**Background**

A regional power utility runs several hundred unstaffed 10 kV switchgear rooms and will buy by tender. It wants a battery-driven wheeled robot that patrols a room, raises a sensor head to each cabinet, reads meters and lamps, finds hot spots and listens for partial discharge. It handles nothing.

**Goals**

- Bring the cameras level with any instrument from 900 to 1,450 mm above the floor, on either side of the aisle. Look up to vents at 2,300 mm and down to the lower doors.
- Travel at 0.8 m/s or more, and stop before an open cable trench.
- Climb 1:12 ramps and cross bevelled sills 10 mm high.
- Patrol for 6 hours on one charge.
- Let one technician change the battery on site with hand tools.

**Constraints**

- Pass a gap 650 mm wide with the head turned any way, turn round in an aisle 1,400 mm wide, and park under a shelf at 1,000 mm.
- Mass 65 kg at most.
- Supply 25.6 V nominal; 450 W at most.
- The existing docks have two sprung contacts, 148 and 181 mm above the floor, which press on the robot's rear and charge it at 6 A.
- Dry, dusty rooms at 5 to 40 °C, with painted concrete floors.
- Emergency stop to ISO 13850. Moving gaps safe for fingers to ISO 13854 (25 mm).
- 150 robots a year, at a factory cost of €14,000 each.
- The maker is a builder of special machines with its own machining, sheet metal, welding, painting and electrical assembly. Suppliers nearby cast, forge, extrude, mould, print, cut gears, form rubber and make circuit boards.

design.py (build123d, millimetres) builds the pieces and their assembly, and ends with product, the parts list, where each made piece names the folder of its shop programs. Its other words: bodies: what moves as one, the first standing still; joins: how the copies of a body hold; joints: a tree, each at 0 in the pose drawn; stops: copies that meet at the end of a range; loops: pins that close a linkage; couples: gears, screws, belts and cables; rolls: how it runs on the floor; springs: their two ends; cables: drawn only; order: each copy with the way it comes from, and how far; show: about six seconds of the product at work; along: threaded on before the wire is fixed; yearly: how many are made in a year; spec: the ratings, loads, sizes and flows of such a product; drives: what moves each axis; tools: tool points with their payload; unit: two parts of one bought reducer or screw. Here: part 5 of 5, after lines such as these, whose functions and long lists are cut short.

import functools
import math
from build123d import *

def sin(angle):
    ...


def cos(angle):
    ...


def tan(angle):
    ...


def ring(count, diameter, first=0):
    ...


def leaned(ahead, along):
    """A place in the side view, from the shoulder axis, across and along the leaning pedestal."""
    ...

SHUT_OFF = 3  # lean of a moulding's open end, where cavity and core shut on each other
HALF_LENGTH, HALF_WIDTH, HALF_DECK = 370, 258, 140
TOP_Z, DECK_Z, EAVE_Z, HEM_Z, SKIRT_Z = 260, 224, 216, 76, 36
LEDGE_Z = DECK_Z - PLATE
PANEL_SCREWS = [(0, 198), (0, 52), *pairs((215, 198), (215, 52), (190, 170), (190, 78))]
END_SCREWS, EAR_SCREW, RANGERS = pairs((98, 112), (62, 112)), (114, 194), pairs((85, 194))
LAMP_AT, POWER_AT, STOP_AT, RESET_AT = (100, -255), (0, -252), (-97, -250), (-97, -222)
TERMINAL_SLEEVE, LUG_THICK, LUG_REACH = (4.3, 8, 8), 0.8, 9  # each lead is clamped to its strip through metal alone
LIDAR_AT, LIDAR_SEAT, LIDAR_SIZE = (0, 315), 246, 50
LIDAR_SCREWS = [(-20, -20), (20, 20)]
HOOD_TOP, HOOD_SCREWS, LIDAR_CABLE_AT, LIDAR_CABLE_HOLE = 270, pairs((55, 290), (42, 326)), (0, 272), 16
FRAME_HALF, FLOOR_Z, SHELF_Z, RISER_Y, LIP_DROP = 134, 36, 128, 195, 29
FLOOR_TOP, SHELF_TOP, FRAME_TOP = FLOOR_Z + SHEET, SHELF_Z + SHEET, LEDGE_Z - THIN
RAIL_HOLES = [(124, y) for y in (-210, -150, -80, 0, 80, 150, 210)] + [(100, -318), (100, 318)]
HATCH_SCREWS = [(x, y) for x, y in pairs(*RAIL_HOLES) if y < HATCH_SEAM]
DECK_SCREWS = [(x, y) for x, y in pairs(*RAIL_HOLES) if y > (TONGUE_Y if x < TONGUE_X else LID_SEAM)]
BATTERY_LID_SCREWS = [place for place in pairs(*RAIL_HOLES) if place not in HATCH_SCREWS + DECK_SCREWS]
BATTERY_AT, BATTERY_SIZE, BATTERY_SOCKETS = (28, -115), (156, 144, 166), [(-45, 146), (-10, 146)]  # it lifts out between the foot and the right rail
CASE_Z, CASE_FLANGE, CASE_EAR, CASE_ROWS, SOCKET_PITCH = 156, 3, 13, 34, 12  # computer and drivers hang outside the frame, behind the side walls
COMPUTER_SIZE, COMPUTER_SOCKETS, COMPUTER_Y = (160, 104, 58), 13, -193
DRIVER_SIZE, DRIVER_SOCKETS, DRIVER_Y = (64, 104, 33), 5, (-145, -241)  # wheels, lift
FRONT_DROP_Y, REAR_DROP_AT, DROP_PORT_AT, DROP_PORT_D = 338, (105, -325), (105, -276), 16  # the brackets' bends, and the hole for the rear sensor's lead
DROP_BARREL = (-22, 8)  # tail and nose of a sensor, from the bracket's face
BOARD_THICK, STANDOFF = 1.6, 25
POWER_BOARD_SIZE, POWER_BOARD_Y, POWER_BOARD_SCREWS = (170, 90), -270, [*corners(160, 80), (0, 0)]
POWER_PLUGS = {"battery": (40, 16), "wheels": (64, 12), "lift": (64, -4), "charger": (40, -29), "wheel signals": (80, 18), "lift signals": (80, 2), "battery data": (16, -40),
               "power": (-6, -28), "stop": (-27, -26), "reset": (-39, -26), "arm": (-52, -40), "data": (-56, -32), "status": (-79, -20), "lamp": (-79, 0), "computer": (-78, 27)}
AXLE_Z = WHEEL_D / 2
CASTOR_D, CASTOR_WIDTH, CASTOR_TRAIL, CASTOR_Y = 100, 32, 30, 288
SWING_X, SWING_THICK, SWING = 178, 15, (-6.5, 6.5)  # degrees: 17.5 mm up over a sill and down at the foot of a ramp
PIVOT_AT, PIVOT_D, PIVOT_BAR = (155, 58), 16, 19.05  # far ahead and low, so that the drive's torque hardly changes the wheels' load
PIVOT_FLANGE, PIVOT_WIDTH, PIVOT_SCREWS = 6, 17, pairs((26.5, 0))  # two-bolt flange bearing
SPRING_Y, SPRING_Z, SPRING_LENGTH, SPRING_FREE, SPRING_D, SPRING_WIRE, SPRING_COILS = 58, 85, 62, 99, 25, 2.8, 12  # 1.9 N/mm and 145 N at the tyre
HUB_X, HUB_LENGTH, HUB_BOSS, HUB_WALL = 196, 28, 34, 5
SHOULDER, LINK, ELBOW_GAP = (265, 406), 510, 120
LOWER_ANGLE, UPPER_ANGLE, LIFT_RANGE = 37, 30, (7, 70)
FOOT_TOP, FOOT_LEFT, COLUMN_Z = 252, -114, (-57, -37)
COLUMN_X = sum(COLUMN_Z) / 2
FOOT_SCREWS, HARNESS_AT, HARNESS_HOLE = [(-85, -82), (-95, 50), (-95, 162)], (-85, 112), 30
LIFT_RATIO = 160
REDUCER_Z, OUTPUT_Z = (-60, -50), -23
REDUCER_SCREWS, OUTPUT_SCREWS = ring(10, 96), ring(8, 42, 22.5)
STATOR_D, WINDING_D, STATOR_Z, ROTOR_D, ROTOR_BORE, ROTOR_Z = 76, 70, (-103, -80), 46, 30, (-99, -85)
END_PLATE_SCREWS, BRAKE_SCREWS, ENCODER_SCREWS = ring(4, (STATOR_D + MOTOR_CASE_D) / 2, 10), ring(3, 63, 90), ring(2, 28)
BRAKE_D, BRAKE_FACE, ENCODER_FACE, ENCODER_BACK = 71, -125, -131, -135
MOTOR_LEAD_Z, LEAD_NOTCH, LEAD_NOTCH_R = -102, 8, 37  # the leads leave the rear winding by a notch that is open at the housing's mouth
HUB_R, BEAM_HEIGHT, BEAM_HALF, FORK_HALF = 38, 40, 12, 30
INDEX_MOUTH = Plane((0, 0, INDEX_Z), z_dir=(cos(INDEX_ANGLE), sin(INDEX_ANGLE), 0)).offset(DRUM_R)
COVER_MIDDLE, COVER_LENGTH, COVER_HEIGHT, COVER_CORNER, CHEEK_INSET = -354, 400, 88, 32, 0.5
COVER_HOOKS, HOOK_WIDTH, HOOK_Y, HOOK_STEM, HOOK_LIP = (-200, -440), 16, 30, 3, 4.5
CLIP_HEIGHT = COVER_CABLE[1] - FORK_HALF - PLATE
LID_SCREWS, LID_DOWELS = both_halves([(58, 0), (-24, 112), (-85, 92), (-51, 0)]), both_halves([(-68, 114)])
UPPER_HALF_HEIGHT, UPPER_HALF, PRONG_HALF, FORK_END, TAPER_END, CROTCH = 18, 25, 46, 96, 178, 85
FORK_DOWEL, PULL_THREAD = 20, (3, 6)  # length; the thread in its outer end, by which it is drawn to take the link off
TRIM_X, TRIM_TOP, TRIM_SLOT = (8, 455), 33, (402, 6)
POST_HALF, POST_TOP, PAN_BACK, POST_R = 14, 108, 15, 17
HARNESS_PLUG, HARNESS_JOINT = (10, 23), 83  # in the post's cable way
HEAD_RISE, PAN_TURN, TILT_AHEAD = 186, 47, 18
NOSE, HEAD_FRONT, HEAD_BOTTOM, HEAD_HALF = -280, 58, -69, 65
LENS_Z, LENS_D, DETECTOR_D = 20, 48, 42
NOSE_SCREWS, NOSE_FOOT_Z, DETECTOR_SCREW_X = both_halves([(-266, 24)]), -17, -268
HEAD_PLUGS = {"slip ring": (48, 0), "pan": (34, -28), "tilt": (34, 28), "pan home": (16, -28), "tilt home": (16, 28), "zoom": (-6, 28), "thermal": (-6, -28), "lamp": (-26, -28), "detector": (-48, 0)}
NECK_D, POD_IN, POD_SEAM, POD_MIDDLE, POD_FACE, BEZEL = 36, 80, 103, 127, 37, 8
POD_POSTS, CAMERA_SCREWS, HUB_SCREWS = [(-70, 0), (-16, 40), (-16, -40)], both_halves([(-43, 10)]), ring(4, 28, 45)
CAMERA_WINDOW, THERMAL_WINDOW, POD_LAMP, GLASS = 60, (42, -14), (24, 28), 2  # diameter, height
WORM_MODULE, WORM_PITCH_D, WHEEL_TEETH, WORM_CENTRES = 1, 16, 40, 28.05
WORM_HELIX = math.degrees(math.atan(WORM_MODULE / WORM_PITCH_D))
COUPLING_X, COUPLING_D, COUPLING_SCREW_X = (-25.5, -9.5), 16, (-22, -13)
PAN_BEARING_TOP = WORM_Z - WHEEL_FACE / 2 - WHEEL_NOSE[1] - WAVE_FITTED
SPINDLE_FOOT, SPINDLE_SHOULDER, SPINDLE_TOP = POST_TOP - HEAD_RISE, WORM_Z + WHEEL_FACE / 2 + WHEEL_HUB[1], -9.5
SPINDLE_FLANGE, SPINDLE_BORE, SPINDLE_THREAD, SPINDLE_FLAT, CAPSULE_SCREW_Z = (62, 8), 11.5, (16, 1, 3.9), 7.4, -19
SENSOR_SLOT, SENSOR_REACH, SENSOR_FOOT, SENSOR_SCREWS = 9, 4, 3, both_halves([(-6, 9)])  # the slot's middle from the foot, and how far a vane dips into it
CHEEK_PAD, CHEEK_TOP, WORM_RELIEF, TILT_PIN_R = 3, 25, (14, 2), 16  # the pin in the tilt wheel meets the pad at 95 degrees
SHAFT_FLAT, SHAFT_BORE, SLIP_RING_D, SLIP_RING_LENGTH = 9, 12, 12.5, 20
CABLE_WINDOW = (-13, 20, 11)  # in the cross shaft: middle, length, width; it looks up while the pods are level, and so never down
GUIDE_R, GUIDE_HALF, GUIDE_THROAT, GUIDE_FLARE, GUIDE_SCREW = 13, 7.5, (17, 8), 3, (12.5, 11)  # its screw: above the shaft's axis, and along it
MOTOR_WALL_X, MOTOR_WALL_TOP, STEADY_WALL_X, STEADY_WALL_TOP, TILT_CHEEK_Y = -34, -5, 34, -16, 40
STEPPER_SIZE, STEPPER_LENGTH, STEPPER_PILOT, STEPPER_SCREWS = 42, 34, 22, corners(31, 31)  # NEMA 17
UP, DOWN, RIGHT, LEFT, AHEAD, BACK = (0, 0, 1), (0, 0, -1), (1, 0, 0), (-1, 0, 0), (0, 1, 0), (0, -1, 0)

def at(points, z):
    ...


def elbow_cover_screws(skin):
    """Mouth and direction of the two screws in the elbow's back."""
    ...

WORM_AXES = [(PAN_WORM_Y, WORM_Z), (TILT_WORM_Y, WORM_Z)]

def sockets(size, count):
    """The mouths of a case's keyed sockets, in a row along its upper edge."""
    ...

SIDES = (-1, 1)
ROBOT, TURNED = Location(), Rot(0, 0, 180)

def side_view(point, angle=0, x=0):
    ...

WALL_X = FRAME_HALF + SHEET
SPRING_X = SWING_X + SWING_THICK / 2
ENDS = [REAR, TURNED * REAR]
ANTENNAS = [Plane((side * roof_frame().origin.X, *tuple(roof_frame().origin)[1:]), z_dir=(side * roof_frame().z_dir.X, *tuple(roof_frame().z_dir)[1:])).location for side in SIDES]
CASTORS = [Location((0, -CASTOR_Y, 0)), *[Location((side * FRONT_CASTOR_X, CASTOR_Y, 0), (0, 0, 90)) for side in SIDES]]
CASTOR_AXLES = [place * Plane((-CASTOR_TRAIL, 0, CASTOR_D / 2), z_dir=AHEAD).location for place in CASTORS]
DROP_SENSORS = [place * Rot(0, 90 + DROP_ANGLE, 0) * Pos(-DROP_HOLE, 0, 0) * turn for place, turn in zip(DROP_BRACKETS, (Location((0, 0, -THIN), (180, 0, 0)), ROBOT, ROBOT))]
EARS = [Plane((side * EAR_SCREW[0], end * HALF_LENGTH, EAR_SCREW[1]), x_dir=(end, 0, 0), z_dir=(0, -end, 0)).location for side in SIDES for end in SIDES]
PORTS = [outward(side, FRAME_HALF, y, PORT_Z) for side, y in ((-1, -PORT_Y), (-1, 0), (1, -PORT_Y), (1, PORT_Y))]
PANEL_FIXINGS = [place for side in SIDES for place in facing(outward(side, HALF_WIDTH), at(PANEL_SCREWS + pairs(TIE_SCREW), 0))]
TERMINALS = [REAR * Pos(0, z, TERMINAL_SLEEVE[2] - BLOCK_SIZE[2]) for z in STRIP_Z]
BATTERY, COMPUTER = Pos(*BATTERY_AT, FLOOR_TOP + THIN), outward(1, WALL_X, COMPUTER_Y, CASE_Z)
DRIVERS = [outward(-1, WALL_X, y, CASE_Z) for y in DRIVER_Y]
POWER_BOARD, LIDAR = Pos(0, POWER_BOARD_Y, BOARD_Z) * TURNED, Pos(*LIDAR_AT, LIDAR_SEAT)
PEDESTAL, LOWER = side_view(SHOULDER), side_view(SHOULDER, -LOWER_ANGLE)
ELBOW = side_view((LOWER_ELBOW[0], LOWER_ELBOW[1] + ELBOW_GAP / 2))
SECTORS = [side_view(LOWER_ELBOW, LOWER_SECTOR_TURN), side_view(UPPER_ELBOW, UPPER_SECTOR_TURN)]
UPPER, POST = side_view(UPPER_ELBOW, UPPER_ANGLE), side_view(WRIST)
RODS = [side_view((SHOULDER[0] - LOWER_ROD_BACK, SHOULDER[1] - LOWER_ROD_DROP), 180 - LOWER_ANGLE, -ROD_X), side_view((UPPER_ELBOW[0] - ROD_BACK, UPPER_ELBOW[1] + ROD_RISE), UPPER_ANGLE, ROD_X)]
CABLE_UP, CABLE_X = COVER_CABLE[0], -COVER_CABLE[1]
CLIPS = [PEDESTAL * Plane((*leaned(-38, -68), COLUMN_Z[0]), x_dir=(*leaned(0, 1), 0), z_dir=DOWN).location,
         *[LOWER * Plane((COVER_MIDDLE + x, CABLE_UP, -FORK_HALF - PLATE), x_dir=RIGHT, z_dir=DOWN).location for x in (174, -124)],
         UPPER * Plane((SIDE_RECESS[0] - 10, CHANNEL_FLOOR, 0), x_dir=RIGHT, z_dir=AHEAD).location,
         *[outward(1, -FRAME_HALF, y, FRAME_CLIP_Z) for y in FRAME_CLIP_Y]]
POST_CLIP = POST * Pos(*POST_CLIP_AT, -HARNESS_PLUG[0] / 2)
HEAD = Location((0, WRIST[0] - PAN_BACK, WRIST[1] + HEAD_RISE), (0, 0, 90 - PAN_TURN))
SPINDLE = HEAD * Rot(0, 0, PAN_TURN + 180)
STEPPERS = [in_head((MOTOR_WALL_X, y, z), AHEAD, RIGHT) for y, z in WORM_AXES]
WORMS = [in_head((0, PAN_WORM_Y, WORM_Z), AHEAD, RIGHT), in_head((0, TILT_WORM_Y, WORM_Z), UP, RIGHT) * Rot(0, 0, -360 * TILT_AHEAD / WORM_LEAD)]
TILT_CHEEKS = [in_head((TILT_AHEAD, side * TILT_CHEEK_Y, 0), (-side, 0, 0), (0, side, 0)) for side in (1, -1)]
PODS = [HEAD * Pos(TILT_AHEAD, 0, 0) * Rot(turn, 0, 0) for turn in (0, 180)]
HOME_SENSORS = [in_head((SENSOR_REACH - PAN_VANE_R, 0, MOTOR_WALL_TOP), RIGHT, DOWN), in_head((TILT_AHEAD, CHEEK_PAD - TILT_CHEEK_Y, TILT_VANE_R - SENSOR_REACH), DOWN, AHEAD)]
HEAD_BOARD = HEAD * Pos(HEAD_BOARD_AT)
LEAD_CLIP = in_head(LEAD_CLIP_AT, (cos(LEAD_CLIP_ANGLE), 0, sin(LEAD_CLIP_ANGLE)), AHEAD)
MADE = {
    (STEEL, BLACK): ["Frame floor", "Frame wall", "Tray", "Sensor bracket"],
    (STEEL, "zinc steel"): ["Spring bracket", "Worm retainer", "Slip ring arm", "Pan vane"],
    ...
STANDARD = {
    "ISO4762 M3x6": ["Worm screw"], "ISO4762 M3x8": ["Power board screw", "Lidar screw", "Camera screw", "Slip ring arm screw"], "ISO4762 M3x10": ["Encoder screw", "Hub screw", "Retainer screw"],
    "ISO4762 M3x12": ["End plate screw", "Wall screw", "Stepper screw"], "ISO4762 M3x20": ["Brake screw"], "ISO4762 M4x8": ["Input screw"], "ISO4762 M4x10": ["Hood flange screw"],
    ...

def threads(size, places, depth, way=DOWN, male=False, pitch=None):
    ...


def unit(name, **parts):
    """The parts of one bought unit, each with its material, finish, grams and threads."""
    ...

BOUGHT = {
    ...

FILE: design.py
    **unit("LED dome lamp 12 V 2 W, 22 mm fixing", Lamp_base=("ABS", "black plastic", 35, threads(22, [(0, 0, 0)], 20, male=True, pitch=1) + threads(48, [(0, 0, 9)], 5, pitch=1)),
           Lamp_dome=("PC", "#fff0d8 plastic", 15, threads(48, [(0, 0, 9)], 5, male=True, pitch=1))),
    **unit("latching push button 22 mm, 24 V 5 A", Power_button=("stainless steel 304", "steel", 30, threads(22, [(0, 0, 0)], 20, male=True, pitch=1))),
    **unit("emergency stop button 22 mm, two positive-opening contacts, 24 V 5 A", Stop_button=("PC", "#c8281e plastic", 35, threads(22, [(0, 0, 0)], 20, male=True, pitch=1))),
    **unit("push button 12 mm, normally open, 24 V 2 A", Reset_button=("stainless steel 304", "steel", 10, threads(12, [(0, 0, 0)], 20, male=True, pitch=1))),
    **unit("ring nut M22 x 1", Panel_nut=("brass", "nickel", 10, threads(22, [(0, 0, 5)], 5, pitch=1))),
    **unit("scanning lidar 12 V 4 W, 270 degrees, 10 m", Lidar=("PC", "black plastic", 120, threads(3, at(LIDAR_SCREWS, 0), 6, UP)), Lidar_cap=("PC", "#e8641b plastic", 10)),
    **unit("high-torque strain wave reducer size 25, 160:1, 140 N m mean and 229 N m peak, with crossed roller output bearing and seal", Circular_spline=("steel", "steel", 950),
           Flexspline=("steel", "steel", 400, threads(8, at(OUTPUT_SCREWS, OUTPUT_Z), 13)), Wave_generator=("steel", "steel", 150)),
    **unit("radial shaft seal 15 x 24 x 5, DIN 3760 A, NBR", Shaft_seal=("rubber NBR", "black rubber", 2)),
    **unit("sealed ball bearing 6802-2RS, 15 x 24 x 5", Rotor_inner_ring=("steel", "steel", 2.7), Rotor_outer_ring=("steel", "steel", 4.6)),
    **unit("washer 4.3 x 15 x 1.5, DIN 522", Input_washer=("steel", "zinc steel", 2)),
    **unit("frameless brushless motor 76 x 23, 24 V 200 W, 1.1 N m, with Hall sensors", Lift_stator=("steel", "copper", 340), Lift_rotor=("steel", "steel", 100)),
    **unit("spring-applied brake 24 V 8 W, 1.5 N m", Brake=("steel", "steel", 290, threads(3, at(ENCODER_SCREWS, BRAKE_FACE), 6, UP)), Brake_disc=("steel", "dark grey plastic", 30)),
    **unit("multi-turn magnetic encoder 5 V, 17 bit, immune to stray fields", Encoder=("PBT-GF30", "black plastic", 14)),
    **unit("round polyurethane buffer 13 x 10, 90 Shore A", Buffer=("TPU", "black rubber", 1.6)),
    **unit("parallel key 4 x 4 x 12, DIN 6885", Input_key=("steel", "steel", 1.4)),
    **unit("parallel key 6 x 6 x 14, DIN 6885", Sector_key=("steel", "steel", 3.6)),
    **unit("sealed ball bearing 6806, 30 x 42 x 7", Elbow_inner_ring=("steel", "steel", 10), Elbow_outer_ring=("steel", "steel", 16)),
    **unit("pull dowel 5 m6 x 20 with M3 thread and air flat, DIN 7979 D", Fork_dowel=("steel", "steel", 2.7, threads(PULL_THREAD[0], [(0, 0, FORK_DOWEL)], PULL_THREAD[1]))),
    **unit("flanged bush 8 x 10 x 12, ISO 3547", Rod_bush=("phosphor bronze", "bronze", 4)),
    **unit("flanged bush 10 x 12 x 12, ISO 3547", Wrist_bush=("phosphor bronze", "bronze", 5)),
    **unit("ground steel hinge pin 10 f7 x 50", Wrist_pin=("steel", "steel", 31)),
    **unit("shoulder screw 8 x 16, M6, ISO 7379", Rod_screw=("steel", "blackened steel", 14, threads(6, [(0, 0, 0)], 11, male=True))),
    **unit("shoulder screw 8 x 25, M6, ISO 7379", Long_rod_screw=("steel", "blackened steel", 17, threads(6, [(0, 0, 0)], 11, male=True))),
    **unit("tolerance ring 18 x 20 x 12, slips at 4.5 N m", Tolerance_ring=("stainless steel 304", "steel", 2)),
    **unit("wave spring washer for bearing 6804, 2 high when free, 60 N at 1", Wave_washer=("spring steel", "steel", 0.4)),
    **unit("thin nut M16 x 1, 19 across, 3 high", Spindle_nut=("steel", "zinc steel", 2.6, threads(SPINDLE_THREAD[0], [(0, 0, 3)], 3, pitch=SPINDLE_THREAD[1]))),
    **unit("single-disc coupling 16 x 16, bores 5, 0.5 N m", Coupling=("aluminium", "aluminium", 7, threads(3, [(COUPLING_D / 2, 0, x) for x in COUPLING_SCREW_X], 5.5, LEFT))),
    **unit("round in-line connector M8, 12 ways of 2 A, keyed and shielded", Harness_socket=("brass", "black plastic", 5), Harness_plug=("brass", "black plastic", 5)),
    **unit("slotted shim 20 x 20 x 0.5", End_shim=("stainless steel 304", "steel", 1.3)),
    **unit("self-adhesive foam pad 24 x 120 x 14", Foam_pad=("foam", "black rubber", 6)),
    **unit("rubber grommet for a 30 mm hole", Harness_grommet=("rubber", "black rubber", 3)),
    **unit("rubber grommet for a 30 mm hole in 3 mm sheet", Wall_grommet=("rubber", "black rubber", 2)),
    **unit("rubber grommet for a 16 mm hole in 3 mm sheet", Shelf_grommet=("rubber", "black rubber", 1)),
    **unit("rubber grommet for a 16 mm hole", Lidar_grommet=("rubber", "black rubber", 1.5)),
    **unit("self-adhesive cable tie mount 13 x 13 with its tie", Cable_clip=("PA6", "black plastic", 0.7)),
    **unit("self-adhesive cable tie mount 13 x 13 with its tie, for three leads", Lead_clip=("PA6", "black plastic", 0.7)),
    **unit("self-adhesive cable tie mount 10 x 10 with its tie", Post_clip=("PA6", "black plastic", 0.5)),
    **unit("capsule slip ring 12.5 mm, 12 ways of 2 A, with Ethernet", Slip_ring=("PBT-GF30", "black plastic", 8), Slip_ring_rotor=("PBT-GF30", "black plastic", 3)),
    **unit("stepper motor NEMA 17 x 34, 24 V 1.2 A, 0.26 N m", Stepper=("steel", "black paint", 210, threads(3, at(STEPPER_SCREWS, 0), 5.5)), Stepper_shaft=("steel", "steel", 10)),
    **unit("slotted light barrier 3.3 V with Schmitt trigger, slot 5, repeats to 0.02", Home_sensor=("PC", "black plastic", 3)),
    **unit("ultrasonic partial discharge detector 12 V 1 W", Detector=("aluminium", "black paint", 140, threads(3, [(DETECTOR_D / 2, 0, NOSE - DETECTOR_SCREW_X)], 6, LEFT))),
    **unit("zoom block camera 2 MP with Ethernet, 12 V 5 W", Zoom_camera=("aluminium", "black paint", 260, threads(3, [(x, POD_SEAM, z) for x, z in CAMERA_SCREWS], 6, AHEAD))),
    **unit("radiometric thermal camera 320 x 240 with Ethernet, 12 V 3 W", Thermal_camera=("aluminium", "black paint", 190, threads(3, [(x, POD_SEAM, z) for x, z in CAMERA_SCREWS], 6, AHEAD))),
    **unit("glass window 60 x 2", Camera_window=("glass", "clear", 14)),
    **unit("germanium window 42 x 2", Thermal_window=("glass", "#26262c plastic", 15)),
    **unit("LED spot lamp 12 V 2 W", Pod_lamp=("aluminium", "white plastic", 12)),
}


def of(names, *numbers):
    """Copies of the pieces named: the first, the one given, or those from one number to another."""
    first, last = (numbers or (1,))[0], (numbers or (1,))[-1]
    return [f"{name}-{k}" for name in names.split(", ") for k in range(first, last + 1)]


def share(names, k, count):
    """The k-th set of so many copies."""
    return of(names, (k - 1) * count + 1, k * count)


def spot(frame, point=(0, 0, 0)):
    return [round(v, 4) for v in (frame * Pos(point)).position]


def heading(frame, way=UP):
    return [round(v, 6) for v in (frame * Pos(way)).position - frame.position]


def hinge(name, on, moves, frame, way=UP, **more):
    return {"name": name, "type": "hinge", "on": on, "moves": moves, "at": spot(frame), "axis": heading(frame, way), **more}


def put(copies, way=UP, travel=30, frame=ROBOT):
    return {"put": copies, "from": heading(frame, way), "travel": travel}


def thread_in(copies, *path, frame=ROBOT):
    """Put in by several straight moves, listed from its place outward."""
    return {"put": copies, "path": [heading(frame, move) for move in path]}


def group(name, steps, way=UP, travel=30, frame=ROBOT):
    """Built aside, then put in."""
    return [{"group": name, "steps": steps}, put([f"@{name}"], way, travel, frame)]


def joined(how, firsts, seconds):
    return [[a, b, how] for a, b in zip(firsts, seconds * len(firsts) if len(seconds) == 1 else seconds)]


HANDS = [(1, "left", LEFT, RIGHT), (2, "right", RIGHT, LEFT)]  # number, name, outward, inward
WALL_NUTS = {1: share("Bracket nut, Pivot nut", 1, 2) + of("Case nut", 1, 8), 2: share("Bracket nut, Pivot nut", 2, 2) + of("Case nut", 9, 12)}
CASTOR_NAMES = list(enumerate(("rear", "left front", "right front"), 1))

bodies = {
    "chassis": of("Frame floor"),
    **{f"{hand} swing arm": of("Swing arm, Cross pin, Wheel motor, Spring seat, Lower spring guide", k) + share("Wheel motor screw", k, 4) + of("Pivot pin, Thrust ring, Pivot spacer") * (k == 1) for k, hand, *_ in HANDS},
    **{f"{hand} wheel": of("Wheel axle, Wheel hub, Tyre, Wheel washer, Wheel screw", k) for k, hand, *_ in HANDS},
    **{f"{name} castor fork": of("Castor fork", k) for k, name in CASTOR_NAMES},
    **{f"{name} castor wheel": of("Castor wheel", k) for k, name in CASTOR_NAMES},
    "lift rotor": of("Rotor shaft, Lift rotor, Wave generator, Input key, Input washer, Input screw, Brake disc, Magnet holder, Encoder magnet") + of("Rotor inner ring", 1, 2),
    "lower link": of("Lower beam, Index pin, Flexspline, Left cover, Right cover, Elbow shaft, Gear sector, Sector key, Elbow inner ring") + of("Elbow inner ring", 3) + of("Lower cheek, Buffer", 1, 2)
    + of("Output screw, Cheek screw, Lower shaft screw", 1, 8) + of("Cheek dowel, Shaft dowel", 1, 4) + of("Cover screw", 1, 6) + of("Cable clip", 2, 3),
    "lower rod": of("Parallel rod") + of("Rod bush, Rod plug", 1, 2),
    "elbow": of("Elbow housing, Elbow lid, Elbow cover") + of("Lid screw", 1, len(LID_SCREWS)) + of("Lid dowel, Elbow cover screw", 1, 2) + of("Elbow outer ring", 1, 4) + of("Long rod screw") + of("Rod screw", 2),
    "upper link": of("Upper link, Upper trim, Wrist pin") + of("Elbow shaft, Gear sector, Sector key, Elbow inner ring", 2) + of("Elbow inner ring", 4)
    + of("Upper shaft screw", 1, 8) + of("Fork dowel", 1, 4) + of("Wrist set screw", 1, 2) + of("Trim screw", 1, 3) + of("Cable clip", 4),
    "upper rod": of("Parallel rod", 2) + of("Rod bush, Rod plug", 3, 4),
    "post": of("Post, Pan spindle, Slip ring, Capsule screw, Worm wheel, Tolerance ring, Inner spacer, Wave washer, Pan vane, Spindle nut, Harness socket, Harness plug, Post clip")
    + of("Wrist bush, Head inner ring, Spindle dowel", 1, 2) + of("Rod screw", 3) + of("Spindle screw", 1, 4),

    "head": of("Head plate, Motor wall, Steady wall, Head shell, Head cover, Head board, Nose plate, Detector, Detector screw, Slip ring rotor, Slip ring arm, Lead clip, Pan spacer, Worm retainer")
    + of("Tilt cheek, Stepper, Worm outer ring, Home sensor, Slip ring arm screw, Nose screw", 1, 2) + of("Head outer ring, Retainer screw, Sensor washer, Sensor screw, Head board screw, Head cover screw", 1, 4)
    + of("Wall screw, Wall dowel, Stepper screw, Shell limiter, Shell screw", 1, 8),
    **{f"{axis} worm": of("Worm, Stepper shaft, Coupling, Worm inner ring, Worm washer, Worm screw", k) + share("Worm set screw", k, 2) for k, axis in enumerate(("pan", "tilt"), 1)},
    "pods": of("Cross shaft, Lead guide, Lead guide screw, Camera pod, Thermal pod, Zoom camera, Thermal camera, Camera window, Thermal window, Pod lamp, Wheel set screw, Tilt stop pin, Tilt vane, Vane set screw")
    + of("Worm wheel", 2) + of("Head inner ring", 3, 4)
    + of("Pod hub, Hub set screw, Pod shell", 1, 2) + of("Camera screw", 1, 4) + of("Pod screw", 1, 6) + of("Hub screw", 1, 8),
}

joins = [
    *joined("weld", of("Frame wall", 1, 2) + of("Tray") + of("Sensor bracket", 1, 3), of("Frame floor")),
    *[[housing, wall, "weld"] for k, housing in ((1, "Left housing-1"), (2, "Right housing-1")) for wall in of("Inner wall", k) + share("Gusset", k, 2) + of("Rear wall, Front wall")],
    *joined("press", of("Standoff", 1, len(POWER_BOARD_SCREWS)) + of("End nut", 1, 8), of("Frame floor")),
    *[join for k in (1, 2) for join in joined("press", share("Rail nut", k, len(RAIL_HOLES)) + share("Ear nut", k, 2) + WALL_NUTS[k], of("Frame wall", k))],
    *[join for k in (1, 2) for join in joined("press", share("Wall nut", k, len(PANEL_SCREWS)), of("Side wall", k)) + joined("snap", share("Wall grommet", k, 2), of("Frame wall", k))],
    *[join for k in range(1, 5) for join in joined("press", share("Gusset nut", k, 3), of("Gusset", k))],
    *joined("snap", of("Harness grommet, Lidar grommet, Shelf grommet"), of("Deck plate, Deck plate, Frame floor")),
    *joined("glue", of("Foam pad", 1, 2), of("Battery lid")),
    *joined("glue", of("Cable clip", 1, 6), of("Column, Lower cheek, Lower cheek, Upper link, Frame wall, Frame wall")),
    *joined("glue", of("Lead clip, Post clip"), of("Slip ring arm, Post")),
    *joined("press", of("Cross pin", 1, 2), of("Swing arm", 1, 2)),
    *joined("glue", of("Tyre", 1, 2), of("Wheel hub", 1, 2)),
    *joined("press", of("Column dowel", 1, 2), of("Foot")),
    *joined("press", of("Stop block dowel", 1, 2), of("Column")),
    *joined("press", of("Buffer", 1, 2) + of("Index pin"), of("Lower beam")),
    *joined("press", of("Tilt stop pin"), of("Worm wheel", 2)),
    *joined("glue", of("Lift stator, Lift rotor, Magnet holder, Encoder magnet"), of("Motor housing, Rotor shaft, Rotor shaft, Magnet holder")),
    *joined("glue", of("Camera window, Thermal window, Pod lamp"), of("Camera pod, Thermal pod, Thermal pod")),
    *joined("press", of("Rotor inner ring", 1, 2), of("Rotor shaft")),
    *joined("press", of("Shaft seal") + of("Rotor outer ring", 1, 2), of("Motor housing, Motor housing, End plate")),
    *[join for k in (1, 2) for join in joined("press", share("Cheek dowel, Shaft dowel", k, 2), of("Lower cheek", k))],
    *joined("press", of("Fork dowel", 1, 4), of("Upper link")),
    *joined("press", of("Lid dowel", 1, 2) + of("Elbow outer ring", 1, 2), of("Elbow housing")),
    *joined("press", of("Elbow outer ring", 3, 4), of("Elbow lid")),
    *joined("press", of("Elbow inner ring", 1, 4) + of("Gear sector", 1, 2), 3 * of("Elbow shaft", 1, 2)),
    *joined("press", of("Rod bush", 1, 4), 2 * of("Parallel rod", 1) + 2 * of("Parallel rod", 2)),
    *joined("press", of("Wrist bush, Spindle dowel", 1, 2), of("Post")),
    *joined("press", of("Tolerance ring"), of("Pan spindle")),
    *joined("press", of("Wall dowel", 1, 8), of("Head plate")),
    *joined("press", of("Worm wheel"), of("Tolerance ring")),
    *joined("press", of("Head outer ring", 1, 4), 2 * of("Head plate") + of("Tilt cheek", 1, 2)),
    *joined("press", of("Worm inner ring", 1, 2), of("Worm", 1, 2)),
    *joined("press", of("Worm outer ring", 1, 2), of("Steady wall")),
]

LIFT = [limit - LOWER_ANGLE for limit in LIFT_RANGE]
joints = [
    *[hinge(f"{hand} swing", "chassis", f"{hand} swing arm", side_view(PIVOT_AT, 0, side * (WALL_X + PIVOT_FLANGE)), range=list(SWING)) for side, (_, hand, *_) in zip(SIDES, HANDS)],
    *[hinge(f"{hand} wheel", f"{hand} swing arm", f"{hand} wheel", side_view((0, AXLE_Z), 0, side * HUB_X), DOWN) for side, (_, hand, *_) in zip(SIDES, HANDS)],
    *[hinge(f"{name} swivel", "chassis", f"{name} castor fork", CASTORS[k - 1] * Pos(0, 0, SHELF_Z - 8)) for k, name in CASTOR_NAMES],
    *[hinge(f"{name} castor", f"{name} castor fork", f"{name} castor wheel", CASTOR_AXLES[k - 1]) for k, name in CASTOR_NAMES],
    hinge("lift", "chassis", "lower link", PEDESTAL * Pos(0, 0, COLUMN_X), DOWN, range=LIFT),
    hinge("lift rotor", "chassis", "lift rotor", PEDESTAL * Pos(0, 0, ROTOR_Z[0]), DOWN),
    hinge("lower elbow", "lower link", "elbow", SECTORS[0]),
    hinge("lower rod", "chassis", "lower rod", RODS[0]),
    hinge("upper elbow", "elbow", "upper link", SECTORS[1]),
    hinge("upper rod", "elbow", "upper rod", RODS[1]),
    hinge("wrist", "upper link", "post", POST),
    hinge("pan", "post", "head", HEAD * Pos(0, 0, PAN_BEARING_TOP), range=[PAN_TURN - 180, PAN_TURN + 180]),
    hinge("pan worm", "head", "pan worm", WORMS[0]),
    hinge("tilt", "head", "pods", PODS[0], BACK, range=[-90, 90]),
    hinge("tilt worm", "head", "tilt worm", WORMS[1]),
]

running_gear = [
    {"put": of("Frame floor")}, put(of("Standoff", 1, len(POWER_BOARD_SCREWS)), DOWN), put(of("End nut", 1, 4), AHEAD), put(of("End nut", 5, 8), BACK), put(of("Tray"), UP, 100),
    put(of("Sensor bracket", 1), DOWN), put(of("Sensor bracket", 2, 3)),
    *[step for k, hand, out, inward in HANDS for step in group(f"{hand} frame wall", [
        {"put": of("Frame wall", k)}, put(share("Rail nut", k, len(RAIL_HOLES)), DOWN, 10), put(WALL_NUTS[k], inward), put(of("Ear nut", 2 * k - 1), AHEAD, 10), put(of("Ear nut", 2 * k), BACK, 10)], out, 50)],
    *[put(share("Wall grommet", k, 2), out) for k, _, out, _ in HANDS], thread_in(of("Cable clip", 5, 6), (40, 0, 0), (0, 0, 90)),
    *[put(of("Castor top, Castor fork, Castor wheel", k), DOWN) for k, _ in CASTOR_NAMES], put(of("Castor nut", 1, 3)), put(of("Shelf grommet")),
    *[step for k, sensor in enumerate(DROP_SENSORS, 1) for step in (put(of("Drop sensor", k), UP, 26, sensor), put(of("Drop sensor nut", k), DOWN, 21, sensor), put(of("Drop sensor nut", k + 3), UP, 10, sensor))],
    put(of("Pivot pin"), RIGHT, 340), put(of("Thrust ring"), LEFT, 60),
    *[step for k, _, out, _ in HANDS for step in (put(of("Pivot bearing", k), out, 60), put(share("Pivot screw", k, 2), out))], put(of("Pivot spacer"), LEFT, 45),
    *[step for k, hand, out, inward in HANDS for step in (
        put(of("Stop pin", k), out), thread_in(of("Pin screw", k), Vector(inward) * 50, (0, 0, 160)),
        {"group": f"{hand} drive", "steps": [{"put": of("Swing arm", k)}, put(of("Spring seat", k)), put(of("Lower spring guide", k)), put(of("Wheel motor, Wheel axle", k), inward, 60), put(share("Wheel motor screw", k, 4), out)]},
        thread_in([f"@{hand} drive"], Vector(out) * 100, (0, 0, -16), Vector(out) * 80),  # it dips, so that the brake's lever passes the window
        put(of("Cross pin", k), UP, 40), put(of("Wheel spring", k)),
        *group(f"{hand} bracket", [{"put": of("Spring bracket", k)}, put(of("Spring seat", k + 2), DOWN), put(of("Upper spring guide", k), DOWN), put(of("Guide nut", k))], UP, 40), put(share("Bracket screw", k, 2), out))],
]
gussets = [[step for n in (2 * k - 1, 2 * k) for step in group(f"gusset {n}", [{"put": of("Gusset", n)}, put(share("Gusset nut", n, 3), inward)], DOWN, 160)] for k, _, _, inward in HANDS]
contacts = [{"put": of("Contact block")}, put(of("Contact strip", 1, 2), BACK), put(of("Strip screw", 1, 4), AHEAD),
            *[put(of(name, 1, 2), AHEAD) for name in ("Terminal sleeve", "Ring lug", "Terminal washer", "Terminal screw")]]
shell = [
    {"put": of("Left housing")}, *gussets[0], put(of("Inner wall", 1), RIGHT), put(of("Rear wall"), RIGHT), put(of("Front wall"), RIGHT),
    put(of("Right housing"), RIGHT), *gussets[1], put(of("Inner wall", 2), LEFT),
    *group("contacts", contacts, BACK), put(of("Block sleeve", 1, 2), BACK), put(of("Block screw", 1, 2), BACK), put(of("Block nut", 1, 2), AHEAD),
    *[step for k, end in enumerate(ENDS, 1) for step in (put(share("Ranger", k, 2), DOWN, 30, end), put(share("Ranger nut", k, 2), UP, 22, end))],
    *[step for k, foot in enumerate(ANTENNAS, 1) for step in (put(of("Antenna base, Antenna whip", k), UP, 30, foot), put(of("Antenna nut", k), DOWN, 20, foot))],
]
deck = [
    {"put": of("Deck plate")}, put(of("Harness grommet, Lidar grommet"), DOWN), put(of("Foot")), put(of("Foot screw", 1, 3), DOWN), put(of("Column dowel", 1, 2)), put(of("Column")), put(of("Column screw", 1, 3), DOWN, 55),
    *group("lidar", [{"put": of("Lidar hood")}, put(of("Lidar, Lidar cap")), put(of("Lidar screw", 1, 2), DOWN)]), put(of("Hood screw", 1, 4), DOWN), put(of("Hood flange screw", 1, 2)),
    put(of("Service cover")), put(of("Service screw", 1, 6)),
]
lift_drive = [
    put(of("Circular spline, Flexspline"), LEFT, 45), put(of("Reducer O-ring"), LEFT),
    *group("lift motor", [
        {"put": of("Motor housing")}, put(of("Lift stator"), LEFT),
        *group("rotor", [{"put": of("Rotor shaft")}, put(of("Lift rotor"), LEFT, 45), put(of("Rotor inner ring, Rotor outer ring", 1), RIGHT), put(of("Rotor inner ring, Rotor outer ring", 2), LEFT)], LEFT, 60),
        put(of("End plate"), LEFT), put(of("End plate screw", 1, 4), LEFT), put(of("Shaft seal"), RIGHT), put(of("Input key"), AHEAD, 6), put(of("Wave generator"), RIGHT),
        put(of("Input washer"), RIGHT), put(of("Input screw"), RIGHT)], LEFT),
    put(of("Reducer screw", 1, 10), LEFT), put(of("Brake, Brake disc"), LEFT), put(of("Brake screw", 1, 3), LEFT),
    put(of("Magnet holder"), LEFT), put(of("Encoder magnet"), LEFT), put(of("Encoder"), LEFT), put(of("Encoder screw", 1, 2), LEFT),
    put(of("Cable clip", 1), LEFT), thread_in(of("Leg cover"), (-12, 0, 0), (-12, -60, 42)), put(of("Pedestal screw", 1, 2), RIGHT), put(of("Drum cover"), LEFT, 80), put(of("Pedestal screw", 3, 5), RIGHT),
    put(of("Drum cap"), LEFT), put(of("Drum cap screw", 1, 7), LEFT), put(of("Stop block dowel", 1, 2), RIGHT), put(of("Stop block"), RIGHT), put(of("Stop block screw", 1, 2), RIGHT),
]
elbow = [
    {"put": of("Elbow housing")},
    *[step for k, frame in enumerate(SECTORS, 1) for step in group(f"elbow gear {k}", [
        {"put": of("Elbow shaft", k)}, put(of("Sector key", k), RIGHT, 8, frame), put(of("Gear sector", k), LEFT, 45),
        put(of("Elbow inner ring, Elbow outer ring", k), RIGHT), put(of("Elbow inner ring, Elbow outer ring", k + 2), LEFT)], LEFT, 60)],
    put(of("Lid dowel", 1, 2), LEFT), put(of("Elbow lid"), LEFT), put(of("Lid screw", 1, len(LID_SCREWS)), LEFT), put(of("Elbow cover"), LEFT, 40),
    *[put(of("Elbow cover screw", k), -Vector(way), 15, ELBOW) for k, (_, way) in enumerate(elbow_cover_screws(0), 1)],
]
arm = [
    *group("lower beam", [{"put": of("Lower beam")}, put(of("Buffer", 1, 2), LEFT), put(of("Index pin"), INDEX_MOUTH.z_dir, 15, LOWER)], RIGHT), put(of("Output screw", 1, 8), RIGHT, 40),
    put(of("Lower cheek", 1), LEFT), put(of("Cheek dowel", 1, 2) + of("Cheek screw", 1, 4), LEFT),
    *group("elbow", elbow, RIGHT, 70), put(of("Shaft dowel", 1, 2) + of("Lower shaft screw", 1, 4), LEFT),
    put(of("Lower cheek", 2), RIGHT), put(of("Cheek dowel, Shaft dowel", 3, 4) + of("Cheek screw, Lower shaft screw", 5, 8), RIGHT),
    *group("lower rod", [{"put": of("Parallel rod", 1)}, put(of("Rod bush") + of("Rod plug", 1, 2), LEFT), put(of("Rod bush", 2), RIGHT)], BACK, 25, LOWER), put(of("Rod screw", 1), RIGHT), put(of("Long rod screw"), LEFT, 45),
    put(of("Upper link"), RIGHT, 100, UPPER), *[put(share("Fork dowel", k, 2) + share("Upper shaft screw", k, 4), out) for k, _, out, _ in HANDS],
    put(of("Cable clip", 4), AHEAD, 40, UPPER), put(of("Upper trim"), AHEAD, 40, UPPER), put(of("Trim screw", 1, 3), BACK, 20, UPPER),
    *group("post", [{"put": of("Post")}, put(of("Wrist bush", 1), LEFT), put(of("Wrist bush", 2) + of("Post clip"), RIGHT)], AHEAD, 60), put(of("Wrist pin"), RIGHT, 55), put(of("Wrist set screw", 1, 2), RIGHT, 12, UPPER),
    *group("upper rod", [{"put": of("Parallel rod", 2)}, put(of("Rod bush, Rod plug", 3, 4), LEFT)], RIGHT), put(of("Rod screw", 2, 3), RIGHT),
    put(of("Cable clip", 2, 3), LEFT), *[thread_in(of(f"{hand.capitalize()} cover"), (0, -HOOK_LIP - 0.2, 0), (0, 0, 30 * out[0]), frame=LOWER) for _, hand, out, _ in HANDS],
    *[thread_in(share("Cover screw", k, 3), (0, -10, 0), (0, -10, 120 * out[0]), frame=LOWER) for k, _, out, _ in HANDS],
]
worms = [
    {"put": of("Steady wall")}, *[put(of("Worm inner ring, Worm outer ring", k), LEFT, 10, HEAD) for k in (1, 2)], put(of("Worm retainer"), LEFT, 10, HEAD), put(of("Retainer screw", 1, 4), LEFT, 15, HEAD),
    put(of("Worm", 1, 2), LEFT, 15, HEAD), put(of("Worm washer", 1, 2), RIGHT, 10, HEAD), put(of("Worm screw", 1, 2), RIGHT, 15, HEAD),  # an anvil in the wall's hole backs each inner ring
]
worm_drive = [
    {"put": of("Motor wall")}, *[put(of("Stepper, Stepper shaft", k), LEFT, 30, HEAD) for k in (1, 2)], put(of("Stepper screw", 1, 8), RIGHT, 20, HEAD), put(of("Coupling", 1, 2), RIGHT, 20, HEAD),
    *group("worms", worms, RIGHT, 20, HEAD), *[thread_in(share("Worm set screw", k, 2), heading(worm_frame, (10, 0, 0)), heading(worm_frame, (0, 0, 3)), (0, 0, 40)) for k, worm_frame in enumerate(WORMS, 1)],
]
head_gear = [
    {"put": of("Head plate")}, put(of("Head inner ring, Head outer ring", 1), DOWN), put(of("Pan spacer, Inner spacer"), DOWN), put(of("Head inner ring, Head outer ring", 2), DOWN),
    put(of("Wall dowel", 1, 8)), *group("worm drive", worm_drive, UP, 50),
    *[step for k, cheek in enumerate(TILT_CHEEKS, 1) for step in (
        {"group": f"tilt bearing {k}", "steps": [{"put": of("Tilt cheek", k)}, put(of("Head inner ring, Head outer ring", k + 2), UP, 10, cheek)]}, put([f"@tilt bearing {k}"], UP, 50))],
    put(of("Wall screw", 1, 8), DOWN),
]
head = [  # it is built and tried on the bench
    {"put": of("Head shell")}, *group("head gear", head_gear, UP, 100), put(of("Shell limiter", 1, 8), DOWN), put(of("Shell screw", 1, 8), DOWN),
    put(of("Pan spindle"), DOWN, 70), put(of("Wave washer"), UP, 40), put(of("Tolerance ring")), put(of("Slip ring, Slip ring rotor")), put(of("Capsule screw"), RIGHT, 6, SPINDLE),
    {**put(of("Worm wheel", 1), UP, 40), "lead": math.pi * WORM_MODULE * WHEEL_TEETH / sin(WORM_HELIX), "at": spot(HEAD)},
    {"group": "tilt wheel", "steps": [{"put": of("Worm wheel", 2)}, put(of("Tilt stop pin"), AHEAD, 10, HEAD)]},
    thread_in(["@tilt wheel"], ((CHEEK_PAD + 2.2) * tan(WORM_HELIX), -CHEEK_PAD - 2.2, 0), (0, 0, 60), frame=HEAD), put(of("Pan vane"), UP, 45), put(of("Spindle nut")),
    put(of("Tilt vane"), UP, 50), put(of("Cross shaft"), AHEAD, 170, HEAD), put(of("Wheel set screw, Vane set screw"), LEFT, 8, HEAD), put(of("Lead guide")), put(of("Lead guide screw")),
    *group("pan sensor", [{"put": of("Slip ring arm")}, put(of("Home sensor"), DOWN), put(of("Sensor washer", 1, 2), DOWN), put(of("Sensor screw", 1, 2), DOWN)], UP, 50), put(of("Slip ring arm screw", 1, 2)),
    put(of("Lead clip"), AHEAD, 15, HEAD), put(of("Home sensor", 2)), *[put(of(name, 3, 4), AHEAD, 15, HEAD) for name in ("Sensor washer", "Sensor screw")],
    put(of("Head board"), UP, 60), put(of("Head board screw", 1, 4)),
    *group("nose", [{"put": of("Nose plate")}, put(of("Detector"), LEFT, 70, HEAD), put(of("Detector screw"))], UP, 60), put(of("Nose screw", 1, 2), DOWN),
    *[step for k, pod, base, camera, windows in ((1, PODS[0], "Camera pod", "Zoom camera", "Camera window"), (2, PODS[1], "Thermal pod", "Thermal camera", "Thermal window, Pod lamp")) for step in (
        *group(f"pod {k}", [{"put": of(base)}, put(of("Pod hub", k), BACK, 30, pod), put(share("Hub screw", k, 4), AHEAD, 15, pod), put(of(windows), RIGHT, 20, pod), put(of(camera), AHEAD, 80, pod),
                            put(share("Camera screw", k, 2), BACK, 30, pod), put(of("Pod shell", k), (-sin(SHUT_OFF), cos(SHUT_OFF), 0), 80, pod), put(share("Pod screw", k, 3), BACK, 75, pod)], AHEAD, 40, pod),
        put(of("Hub set screw", k), LEFT, 12, HEAD))],
    put(of("Head cover"), UP, 120), put(of("Head cover screw", 1, 4), DOWN, 145),
]
closing = [  # these go in last, by the ways that they are changed: from the sides, and from above
    thread_in(of("Lift driver"), (-50, 0, 0), (0, 25, -10), (-80, 0, 0)), put(of("Wheel driver"), LEFT, 130), put(of("Case screw", 1, 8), LEFT),
    thread_in(of("Computer"), (5, 0, 0), (0, 8, -22), (103, 0, 0), (0, 14, 0), (30, 0, 0)), put(of("Case screw", 9, 12), RIGHT),  # round the gusset and behind the wheel
    *[step for k, hand, out, inward in HANDS for step in (
        *group(f"{hand} wheel", [{"put": of("Wheel hub", k)}, put(of("Tyre", k), out, 45)], out, 80), put(of("Wheel washer", k), out), put(of("Wheel screw", k), out),
        *group(f"{hand} side", [{"put": of("Side wall", k)}, put(share("Wall nut", k, len(PANEL_SCREWS)), inward), put(of("Side panel", k), out),
                                *[put(share(name, k, len(PANEL_FIXINGS) // 2), out) for name in ("Panel washer", "Panel limiter")], put(share("Panel screw", k, len(PANEL_SCREWS)), out)], out),
        put(share("Side screw", k, 6), out))],
    put(of("Power board"), UP, 120), put(of("Power board screw", 1, len(POWER_BOARD_SCREWS))),
    *group("hatch", [{"put": of("Hatch")}, put(of("Lamp base, Lamp dome"), UP, 40), put(of("Reset button")), put(of("Reset nut"), DOWN), put(of("Power button, Stop button"), UP, 45), put(of("Panel nut", 1, 3), DOWN, 40)], UP, 45),
    put(of("Hatch screw", 1, len(HATCH_SCREWS))), put(of("Battery"), UP, 230),
    *group("battery lid", [{"put": of("Battery lid")}, put(of("Foam pad", 1, 2), DOWN)], UP, 60), put(of("Battery lid screw", 1, len(BATTERY_LID_SCREWS))),
]


def run(body, frame, *points):
    return [(body, Vector(spot(frame, point))) for point in points]


def fixed(*points):
    return run("chassis", ROBOT, *points)


def in_leg(*points):
    """From the deck's hole up the pedestal, by places across and along it."""
    return run("chassis", PEDESTAL, *[(*leaned(ahead, along), x) for ahead, along, x in points])


def plug(frame, x, y, z, rise=12, body="chassis"):
    """The last two places of a cable that ends in an upright socket."""
    return run(body, frame, (x, y, z + rise), (x, y, z))


def at_power(name, rise=14):
    return plug(POWER_BOARD, *POWER_PLUGS[name], BOARD_THICK, rise)


def at_head(name):
    return plug(HEAD_BOARD, *HEAD_PLUGS[name], BOARD_THICK, 12, "head")


def at_computer(k):
    return plug(COMPUTER, *sockets(COMPUTER_SIZE, COMPUTER_SOCKETS)[k], 8)


def at_driver(which, k):
    return plug(DRIVERS[which], *sockets(DRIVER_SIZE, DRIVER_SOCKETS)[k], 10)


def through_wall(port, ahead, up):
    """Outward through a grommet of the frame."""
    side = heading(PORTS[port])[0]
    return run("chassis", PORTS[port], *[(side * ahead, up, x) for x in (-12, 1, 14)])


def to_computer(k, way, height):
    """Along the computer's face, from behind (1) or from ahead (-1), and round into a socket."""
    x, y, z = sockets(COMPUTER_SIZE, COMPUTER_SOCKETS)[k]
    return run("chassis", COMPUTER, (-way * (COMPUTER_SIZE[0] / 2 + 22), height - CASE_Z, z + 2), (x - way * 14, (y + height - CASE_Z) / 2, z + 22)) + at_computer(k)


def to_driver(which, k, way, height):
    """Likewise for a driver."""
    x, y, z = sockets(DRIVER_SIZE, DRIVER_SOCKETS)[k]
    start = (1 - way) // 2
    return (run("chassis", DRIVERS[1 - start], (way * (DRIVER_SIZE[0] / 2 + 36), height - CASE_Z, z + 20))
            + run("chassis", DRIVERS[which], (x + way * 18, (y + height - CASE_Z) / 2, z + 30)) + at_driver(which, k))


def through_deck(x, y):
    return fixed((HARNESS_AT[0] + x, HARNESS_AT[1] + y, LEDGE_Z - 2), (HARNESS_AT[0] + x, HARNESS_AT[1] + y, FOOT_TOP - 4))


def clipped_at(body, k, way):
    return run(body, CLIPS[k], (-4 * way, 0, CLIP_HEIGHT), (4 * way, 0, CLIP_HEIGHT))


def cable(diameter, start, *runs):
    """From the socket or terminal at its start, along the runs."""
    stations = [*start[::-1], *[station for stations in runs for station in stations]]
    legs = [(b - a).normalized() for (_, a), (_, b) in zip(stations, stations[1:])]
    ways = [(a + b).normalized() for a, b in zip([legs[0], *legs], [*legs, legs[-1]])]
    return {"d": diameter, "finish": "black rubber", "through": [[body, list(point), list(way)] for (body, point), way in zip(stations, ways)]}


def under_hatch(place, depth):
    return plug(ROBOT, *place, DECK_Z - depth, -9)


def at_battery(k):
    y, z = BATTERY_SOCKETS[k]
    return run("chassis", BATTERY, (-BATTERY_SIZE[0] / 2 - 6, y, z), (6 - BATTERY_SIZE[0] / 2, y, z))


def at_ranger(side, end):
    return fixed((side * RANGER_X, end * (RANGER_Y - 10), RANGER_Z), (side * RANGER_X, end * RANGER_Y, RANGER_Z))


def at_drop_sensor(k):
    return plug(DROP_SENSORS[k], 0, 0, DROP_BARREL[0], -7)


def from_the_front(k):
    """Out by the right front grommet, and back over the wheel's spring to the computer."""
    ahead, up = ring(5, 12)[k]
    x, z = 168 + ahead, 206 + up
    return through_wall(3, ahead, up) + fixed((x, 270, z - 12), (x, 150, z), (x, -40, z)) + to_computer(8 + k, -1, z + 6)


def over_the_tilt(in_clip, along):
    """Through the tie, over in a loop that stays above the tilt axis from stop to stop, and down into the lead guide."""
    (down, out), y = in_clip, CABLE_WINDOW[0] + along
    return (run("head", LEAD_CLIP, *[(x, down, CLIP_HEIGHT + out) for x in (-24, -4, 4)]) + run("head", HEAD, (4, y, 51 - 2 * down))
            + run("pods", PODS[0], (0, y, GUIDE_R + 2), (0, y, 9)))


RANGER_Y, (RANGER_X, RANGER_Z) = HALF_LENGTH - 22, RANGERS[1]
COVER_ENDS = (COVER_MIDDLE + COVER_LENGTH / 2, COVER_MIDDLE - COVER_LENGTH / 2)
PRONG_CABLE = (UPPER_HALF_HEIGHT + 3.5, -(FORK_HALF + PRONG_HALF) / 2)

# Rails. Battery, 25.6 V 30 Ah: 25 A fuse on the power board; it is charged at 6 A from the rear strips through a 10 A fuse and a diode, so the strips are dead off the dock.
#   Drive rail, 25.6 V 20 A, precharged and then closed by the main relay: wheel driver (both gear motors with their brakes and encoders),
#     lift driver (motor, brake, encoder), and both stepper drivers of the head (2 A fuse).
#   Control rail, 25.6 V, 5 A fuse, through the power button: the 12 V converter, the head's electronics (2 A fuse), and both contacts of the stop button.
#   12 V 5 A, of which 3.2 A are drawn: computer, dome lamp; the computer feeds lidar, rangers and drop sensors.
#   CAN: computer, both drivers, the battery's gauge and the head board, with 120 ohm at each end, on the two boards. The computer's inputs read both stop contacts, the enable, the drive rail and the dock's voltage.
#   Arm harness, 10 ways, from the power board through the plug in the post and the slip ring: both head rails, two returns, CAN and Ethernet.
#   Head board: its own 12 V for cameras, lamp and detector, 3.3 V for the controller and both home sensors, and an Ethernet switch for both cameras.
# Either contact of the stop button drops the drivers' enable (torque off, the three brakes close) and the main relay; the worms hold the head.
# Nothing runs again until the reset button is pressed.
cables = [
    cable(7, at_battery(0), fixed((-72, -182, 192), (-64, -225, 200), (-44, -268, 200)), at_power("battery", 26)),
    cable(3, at_battery(1), fixed((-82, -150, 184), (-76, -196, 180), (-36, -216, 180)), at_power("battery data")),
    *[cable(3, run("chassis", lug, (LUG_REACH, 0, 17), (LUG_REACH, 0, 9)), fixed((-16 - x, -328, z), (-24 - x, -270, 188), (-36 - x, -250, 188)),
            plug(POWER_BOARD, POWER_PLUGS["charger"][0] + x, POWER_PLUGS["charger"][1], BOARD_THICK, 20)) for lug, x, z in zip(TERMINALS, (-2.5, 2.5), (186, 172))],
    cable(4, under_hatch(STOP_AT, 38), fixed((-88, -230, 164), (-50, -208, 166), (10, -216, 182)), at_power("stop", 18)),
    cable(3, under_hatch(RESET_AT, 20), fixed((-86, -214, 184), (-30, -204, 188), (28, -220, 188)), at_power("reset", 18)),
    cable(4, under_hatch(POWER_AT, 30), at_power("power")),
    cable(3, under_hatch(LAMP_AT, 26), at_power("lamp")),
    *[cable(diameter, at_power(name, 18), fixed(via), through_wall(0, *place), to_driver(which, k, 1, height)) for diameter, name, via, place, which, k, height in (
        (6, "wheels", (-84, -310, 188), (-4, 6), 0, 4, 212), (6, "lift", (-92, -298, 190), (4, 5), 1, 4, 196), (3, "wheel signals", (-98, -312, 176), (-6, -4), 0, 3, 176), (3, "lift signals", (-102, -296, 177), (4, -4), 1, 3, 184))],
    *[cable(4, at_power(name, 18), fixed(*via), through_wall(2, *place), to_computer(k, 1, height)) for name, via, place, k, height in (
        ("computer", [(96, -306, 180)], (2, -1), 0, 192), ("status", [(96, -280, 178)], (7, -4), 1, 186), ("data", [(62, -264, 188), (98, -298, 186)], (7, 4), 2, 202))],
    cable(3, at_drop_sensor(0), fixed((*DROP_PORT_AT, SHELF_Z - 1), (*DROP_PORT_AT, SHELF_TOP + 8), (106, -300, 164)), through_wall(2, -2, -8), to_computer(3, 1, 174)),
    cable(3, at_ranger(1, -1), fixed((102, -322, 184)), through_wall(2, -7, -2), to_computer(4, 1, 180)),
    cable(3, at_ranger(-1, -1), fixed((-60, -322, 198), (70, -316, 192)), through_wall(2, -5, 4), to_computer(5, 1, 208)),
    cable(3, run("chassis", ANTENNAS[0], (0, 0, -26), (0, 0, -14)), fixed((-162, -224, 212), (-158, -280, 213), (-164, -304, 198)), through_wall(0, 0, 10)[::-1],
          fixed((-70, -312, 204), (70, -308, 200)), through_wall(2, 0, 8), to_computer(6, 1, 213)),
    cable(3, run("chassis", ANTENNAS[1], (0, 0, -26), (0, 0, -14)), fixed((180, -200, 215), (216, -184, 219)), at_computer(7)),
    cable(3, at_ranger(1, 1), fixed((102, 321, 184)), from_the_front(0)),
    cable(3, at_ranger(-1, 1), fixed((-60, 320, 194), (70, 313, 188)), from_the_front(1)),
    cable(4, run("chassis", LIDAR, (0, -31, 9), (0, -LIDAR_SIZE / 2, 9)), fixed((0, 274, 242), (*LIDAR_CABLE_AT, LEDGE_Z + 2), (*LIDAR_CABLE_AT, LEDGE_Z - 12), (30, 284, 184)), from_the_front(2)),
    cable(3, at_drop_sensor(1), fixed((-76, 312, 174), (60, 306, 174)), from_the_front(3)),
    cable(3, at_drop_sensor(2), fixed((104, 317, 173)), from_the_front(4)),
    *[cable(6, run(f"{hand} swing arm", ROBOT, (side * 70, 44, AXLE_Z), (side * 70, 28.5, AXLE_Z)), fixed(*via), through_wall(1, *place), fixed(turn), to_driver(0, k - 1, -1, height))
      for side, (k, hand, *_), via, place, turn, height in zip(SIDES, HANDS, ([(-74, 76, 122), (-94, 30, 164)], [(44, 84, 124), (-40, 40, 182), (-90, -2, 176)]), ((4, -6), (-4, -6)), ((-184, -30, 178), (-170, -30, 174)), (190, 178))],
    *[cable(diameter, (fixed(turn) + to_driver(1, k, -1, height)), through_wall(1, *place)[::-1], fixed(*via), through_deck(*hole), in_leg(*leg)) for diameter, k, height, turn, place, via, hole, leg in (
        (6, 0, 222, (-176, -26, 198), (3, 5), [(-102, 30, 184), (-92, 92, 190)], (-5, 6), [(-26, -170, -92), (-22, -110, -96), (-8, -72, MOTOR_LEAD_Z), (0, -50, MOTOR_LEAD_Z), (0, -WINDING_D / 2, MOTOR_LEAD_Z)]),
        (3, 1, 232, (-168, -28, 204), (-4, 7), [(-94, 24, 192), (-96, 88, 198)], (-9, -3), [(-33, -170, -100), (-28, -95, -104), (-8, -60, -114), (0, -43, -117), (0, -BRAKE_D / 2, -117)]),
        (3, 2, 238, (-162, -30, 202), (-7, 2), [(-88, 22, 186), (-86, 82, 198)], (-1, -9), [(-38, -170, -97), (-34, -95, -105), (-12, -66, -116), (-2, -50, -125), (0, -36, -130), (0, -26, -129), (0, -18, -129)]))],
    cable(5, at_power("arm", 18), fixed((30, -206, 182), (-70, -198, 158), (-120, -160, 151)), clipped_at("chassis", 4, 1), clipped_at("chassis", 5, 1), fixed((-90, 100, 170)), through_deck(7, 0),
          in_leg((-34, -170, -78), (-36, -110, -68)), clipped_at("chassis", 0, 1), in_leg((-42, -42, -69), (-47, -18, -77)), run("chassis", PEDESTAL, (-40, 36, -77), (-42, 58, -77)),
          run("lower link", LOWER, (COVER_ENDS[0] + 42, 52, -62), (COVER_ENDS[0] + 6, CABLE_UP, CABLE_X), (COVER_ENDS[0] - 20, CABLE_UP, CABLE_X), (COVER_ENDS[1] + 20, CABLE_UP, CABLE_X), (COVER_ENDS[1] - 4, CABLE_UP, CABLE_X)),
          run("elbow", ELBOW, (-80, 24, CABLE_X)),
          run("upper link", UPPER, (-6, *PRONG_CABLE), (20, *PRONG_CABLE), (85, *PRONG_CABLE), (190, 16, -11), (250, 2, -10)), clipped_at("upper link", 3, 1),
          run("upper link", UPPER, (370, 4, 10), (TRIM_SLOT[0], TRIM_TOP - 1, TRIM_SLOT[1]), (TRIM_SLOT[0] + 5, 58, TRIM_SLOT[1]), (TRIM_SLOT[0] + 30, 86, 5)),
          run("post", POST, (-74, 54, 4)), run("post", POST_CLIP, (-4, 0, CLIP_HEIGHT), (4, 0, CLIP_HEIGHT)),
          run("post", POST, (-22, 46, 1), (-PAN_BACK, 57, 0), (-PAN_BACK, HARNESS_JOINT - HARNESS_PLUG[1], 0))),
    cable(5, run("post", POST, (-PAN_BACK, POST_TOP + 10, 0), (-PAN_BACK, HARNESS_JOINT + HARNESS_PLUG[1], 0)), run("post", SPINDLE, (0, 0, SPINDLE_TOP - SLIP_RING_LENGTH))),
    cable(1, plug(HEAD, 0, 0, MOTOR_WALL_TOP + 4, 3, "head"), run("head", HEAD, (-10, 0, 6), (-85, 0, 4)), at_head("slip ring")),
    *[cable(3, run("head", motor, (0, 32, 6 - STEPPER_LENGTH), (0, 26, 6 - STEPPER_LENGTH)), run("head", HEAD, (-76, y, 14), (-104, y, 10)), at_head(name)) for motor, (y, _), name in zip(STEPPERS, WORM_AXES, ("pan", "tilt"))],
    cable(2, run("head", HOME_SENSORS[0], (-6, 16, 1.5), (-6, 13, 1.5)), run("head", HEAD, (-23, -25, -2), (-34, -29, 13), (-76, -27, 24), (-122, -26, 14)), at_head("pan home")),

    cable(2, run("head", HOME_SENSORS[1], (-14, 0, SENSOR_SLOT), (-9.5, 0, SENSOR_SLOT)), run("head", HEAD, (4, -29, 39), (-45, -28, 43), (-95, 10, 38), (-128, 27, 6)), at_head("tilt home")),
    cable(3, run("head", HEAD, (NOSE + 68, 0, LENS_Z), (NOSE + 62, 0, LENS_Z)), run("head", HEAD, (-201, 0, 8)), at_head("detector")),
    cable(3, at_head("zoom"), run("head", HEAD, (-135, 18, 14), (-90, -6, 14)), over_the_tilt((0.6, 1.55), 3.4), run("pods", PODS[0], (0, -6, 1), (0, 3, -1.5), (0, POD_IN, 0), (0, POD_SEAM, 0))),
    cable(3, at_head("thermal"), run("head", HEAD, (-135, -18, 18), (-90, -15, 14)), over_the_tilt((0.6, -1.55), 0), run("pods", PODS[1], (0, 16.5, -1.5), (0, 25, 2), (0, POD_IN, 2), (0, POD_SEAM, 2))),
    cable(2, at_head("lamp"), run("head", HEAD, (-150, -18, 24), (-90, -13, 20)), over_the_tilt((-1.9, 0), -3),
          run("pods", PODS[1], (0, 19, -3.5), (0, 27, -2), (0, 50, -2), (0, POD_IN + 3, -2), (1, 98, -20), (4, 120, -POD_LAMP[1]), (15, POD_MIDDLE, -POD_LAMP[1]), (21, POD_MIDDLE, -POD_LAMP[1]))),
]

product = {
    "name": "Switchgear room inspection robot",
    "yearly": 150,
    "pieces": {
        **{name: {"folder": name.lower().replace(" ", "_"), "material": material, "finish": finish} for (material, finish), names in MADE.items() for name in names},
        **{name: {"bought": standard} for standard, names in STANDARD.items() for name in names},
        "Block screw": {"bought": "ISO7380 M8x20", "finish": "zinc steel"},
        **BOUGHT,
    },
    "bodies": bodies,
    "joins": joins,
    "joints": joints,
    "stops": [{"joint": f"{hand} swing", "at": limit, "between": [f"Swing arm-{k}", f"Stop pin-{k}"]} for k, hand, *_ in HANDS for limit in SWING],
    "loops": [{"between": between, "at": spot(rod, (LINK, 0, 0)), "axis": list(RIGHT)} for between, rod in zip((["lower rod", "elbow"], ["upper rod", "post"]), RODS)],
    "couples": [
        {"follows": "right swing", "drive": "left swing", "ratio": 1, "between": ["Cross pin-2", "Pivot pin-1"]},
        {"follows": "lift rotor", "drive": "lift", "ratio": -LIFT_RATIO, "between": ["Wave generator-1", "Flexspline-1"], "unit": True},
        {"follows": "upper elbow", "drive": "lower elbow", "ratio": 1, "between": ["Gear sector-2", "Gear sector-1"]},
        {"follows": "pan worm", "drive": "pan", "ratio": WHEEL_TEETH, "between": ["Worm-1", "Worm wheel-1"]},
        {"follows": "tilt worm", "drive": "tilt", "ratio": -WHEEL_TEETH, "between": ["Worm-2", "Worm wheel-2"]},
    ],
    "springs": [{"copy": f"Wheel spring-{k}", "from": [f"{hand} swing arm", [side * SPRING_X, SPRING_Y, SPRING_Z]], "to": ["chassis", [side * SPRING_X, SPRING_Y, SPRING_Z + SPRING_LENGTH]]}
                for side, (k, hand, *_) in zip(SIDES, HANDS)],
    "rolls": {"along": list(AHEAD), "wheels": [[f"{hand} wheel", f"Tyre-{k}"] for k, hand, *_ in HANDS] + [[f"{name} castor", f"Castor wheel-{k}"] for k, name in CASTOR_NAMES[1:]]},
    # Wheels: 0.32 N m x 20 x 0.9. Lift: 1.1 N m, less 0.04 for the seals, x 160 x 0.72, the reducer's limit as peak. Head: 0.26 N m x 40 x 0.34 at rest, less at speed.
    "drives": [
        *[{"joint": f"{hand} wheel", "by": of("Wheel motor, Wheel axle", k), "rated": 5.7, "peak": 12, "speed": 640, "brake": True} for k, hand, *_ in HANDS],
        {"joint": "lift", "by": of("Lift stator, Lift rotor"), "rated": 120, "peak": 229, "speed": 15, "brake": True},
        {"joint": "pan", "by": of("Stepper, Stepper shaft", 1), "rated": 2, "peak": 3.5, "speed": 60},
        {"joint": "tilt", "by": of("Stepper, Stepper shaft", 2), "rated": 2, "peak": 3.5, "speed": 30},
    ],
    "tools": [{"on": "Camera window-1", "at": spot(PODS[0], (POD_FACE, POD_MIDDLE, 0)), "payload_kg": 0}],  # it carries its own sensors and nothing else
    "cables": cables,
    "order": [*running_gear, *group("shell", shell, UP, 200), put(of("End shim", 1, 8), DOWN, 50), put(of("End screw", 1, 4), BACK), put(of("End screw", 5, 8), AHEAD),
              *[thread_in(of("End shim", k), (aside, -26, 0), (0, 0, 30), frame=ear) for k, (ear, aside) in enumerate(zip(EARS, (0, -8, 0, 8)), 9)], *[put(of("Ear screw", k), DOWN, 30, ear) for k, ear in enumerate(EARS, 1)],
              *group("deck", deck, UP, 50), put(of("Deck screw", 1, len(DECK_SCREWS))),
              *lift_drive, *arm, put(of("Spindle dowel", 1, 2)), *group("head", head), put(of("Spindle screw", 1, 4), DOWN, 20), put(of("Harness socket, Harness plug"), RIGHT), *closing],
    "show": [
        {"move": {"lift": LIFT[0], "pan": PAN_TURN, "rear swivel": 90}, "seconds": 1.2},
        {"move": {"roll": 500, "rear castor": 500 / CASTOR_D * 360 / math.pi}, "seconds": 1.3},
        {"move": {"pan": PAN_TURN - 90, "tilt": -30}, "seconds": 0.9},
        {"move": {"lift": LIFT[1], "tilt": 0}, "seconds": 1.6},
        {"move": {"tilt": 60}, "seconds": 0.6},
        {"move": {"pan": PAN_TURN + 90, "tilt": 0, "lift": 0}, "seconds": 1.4},
    ],
    "spec": {"grams": 50000, "volts": 25.6, "watts": 450},
}
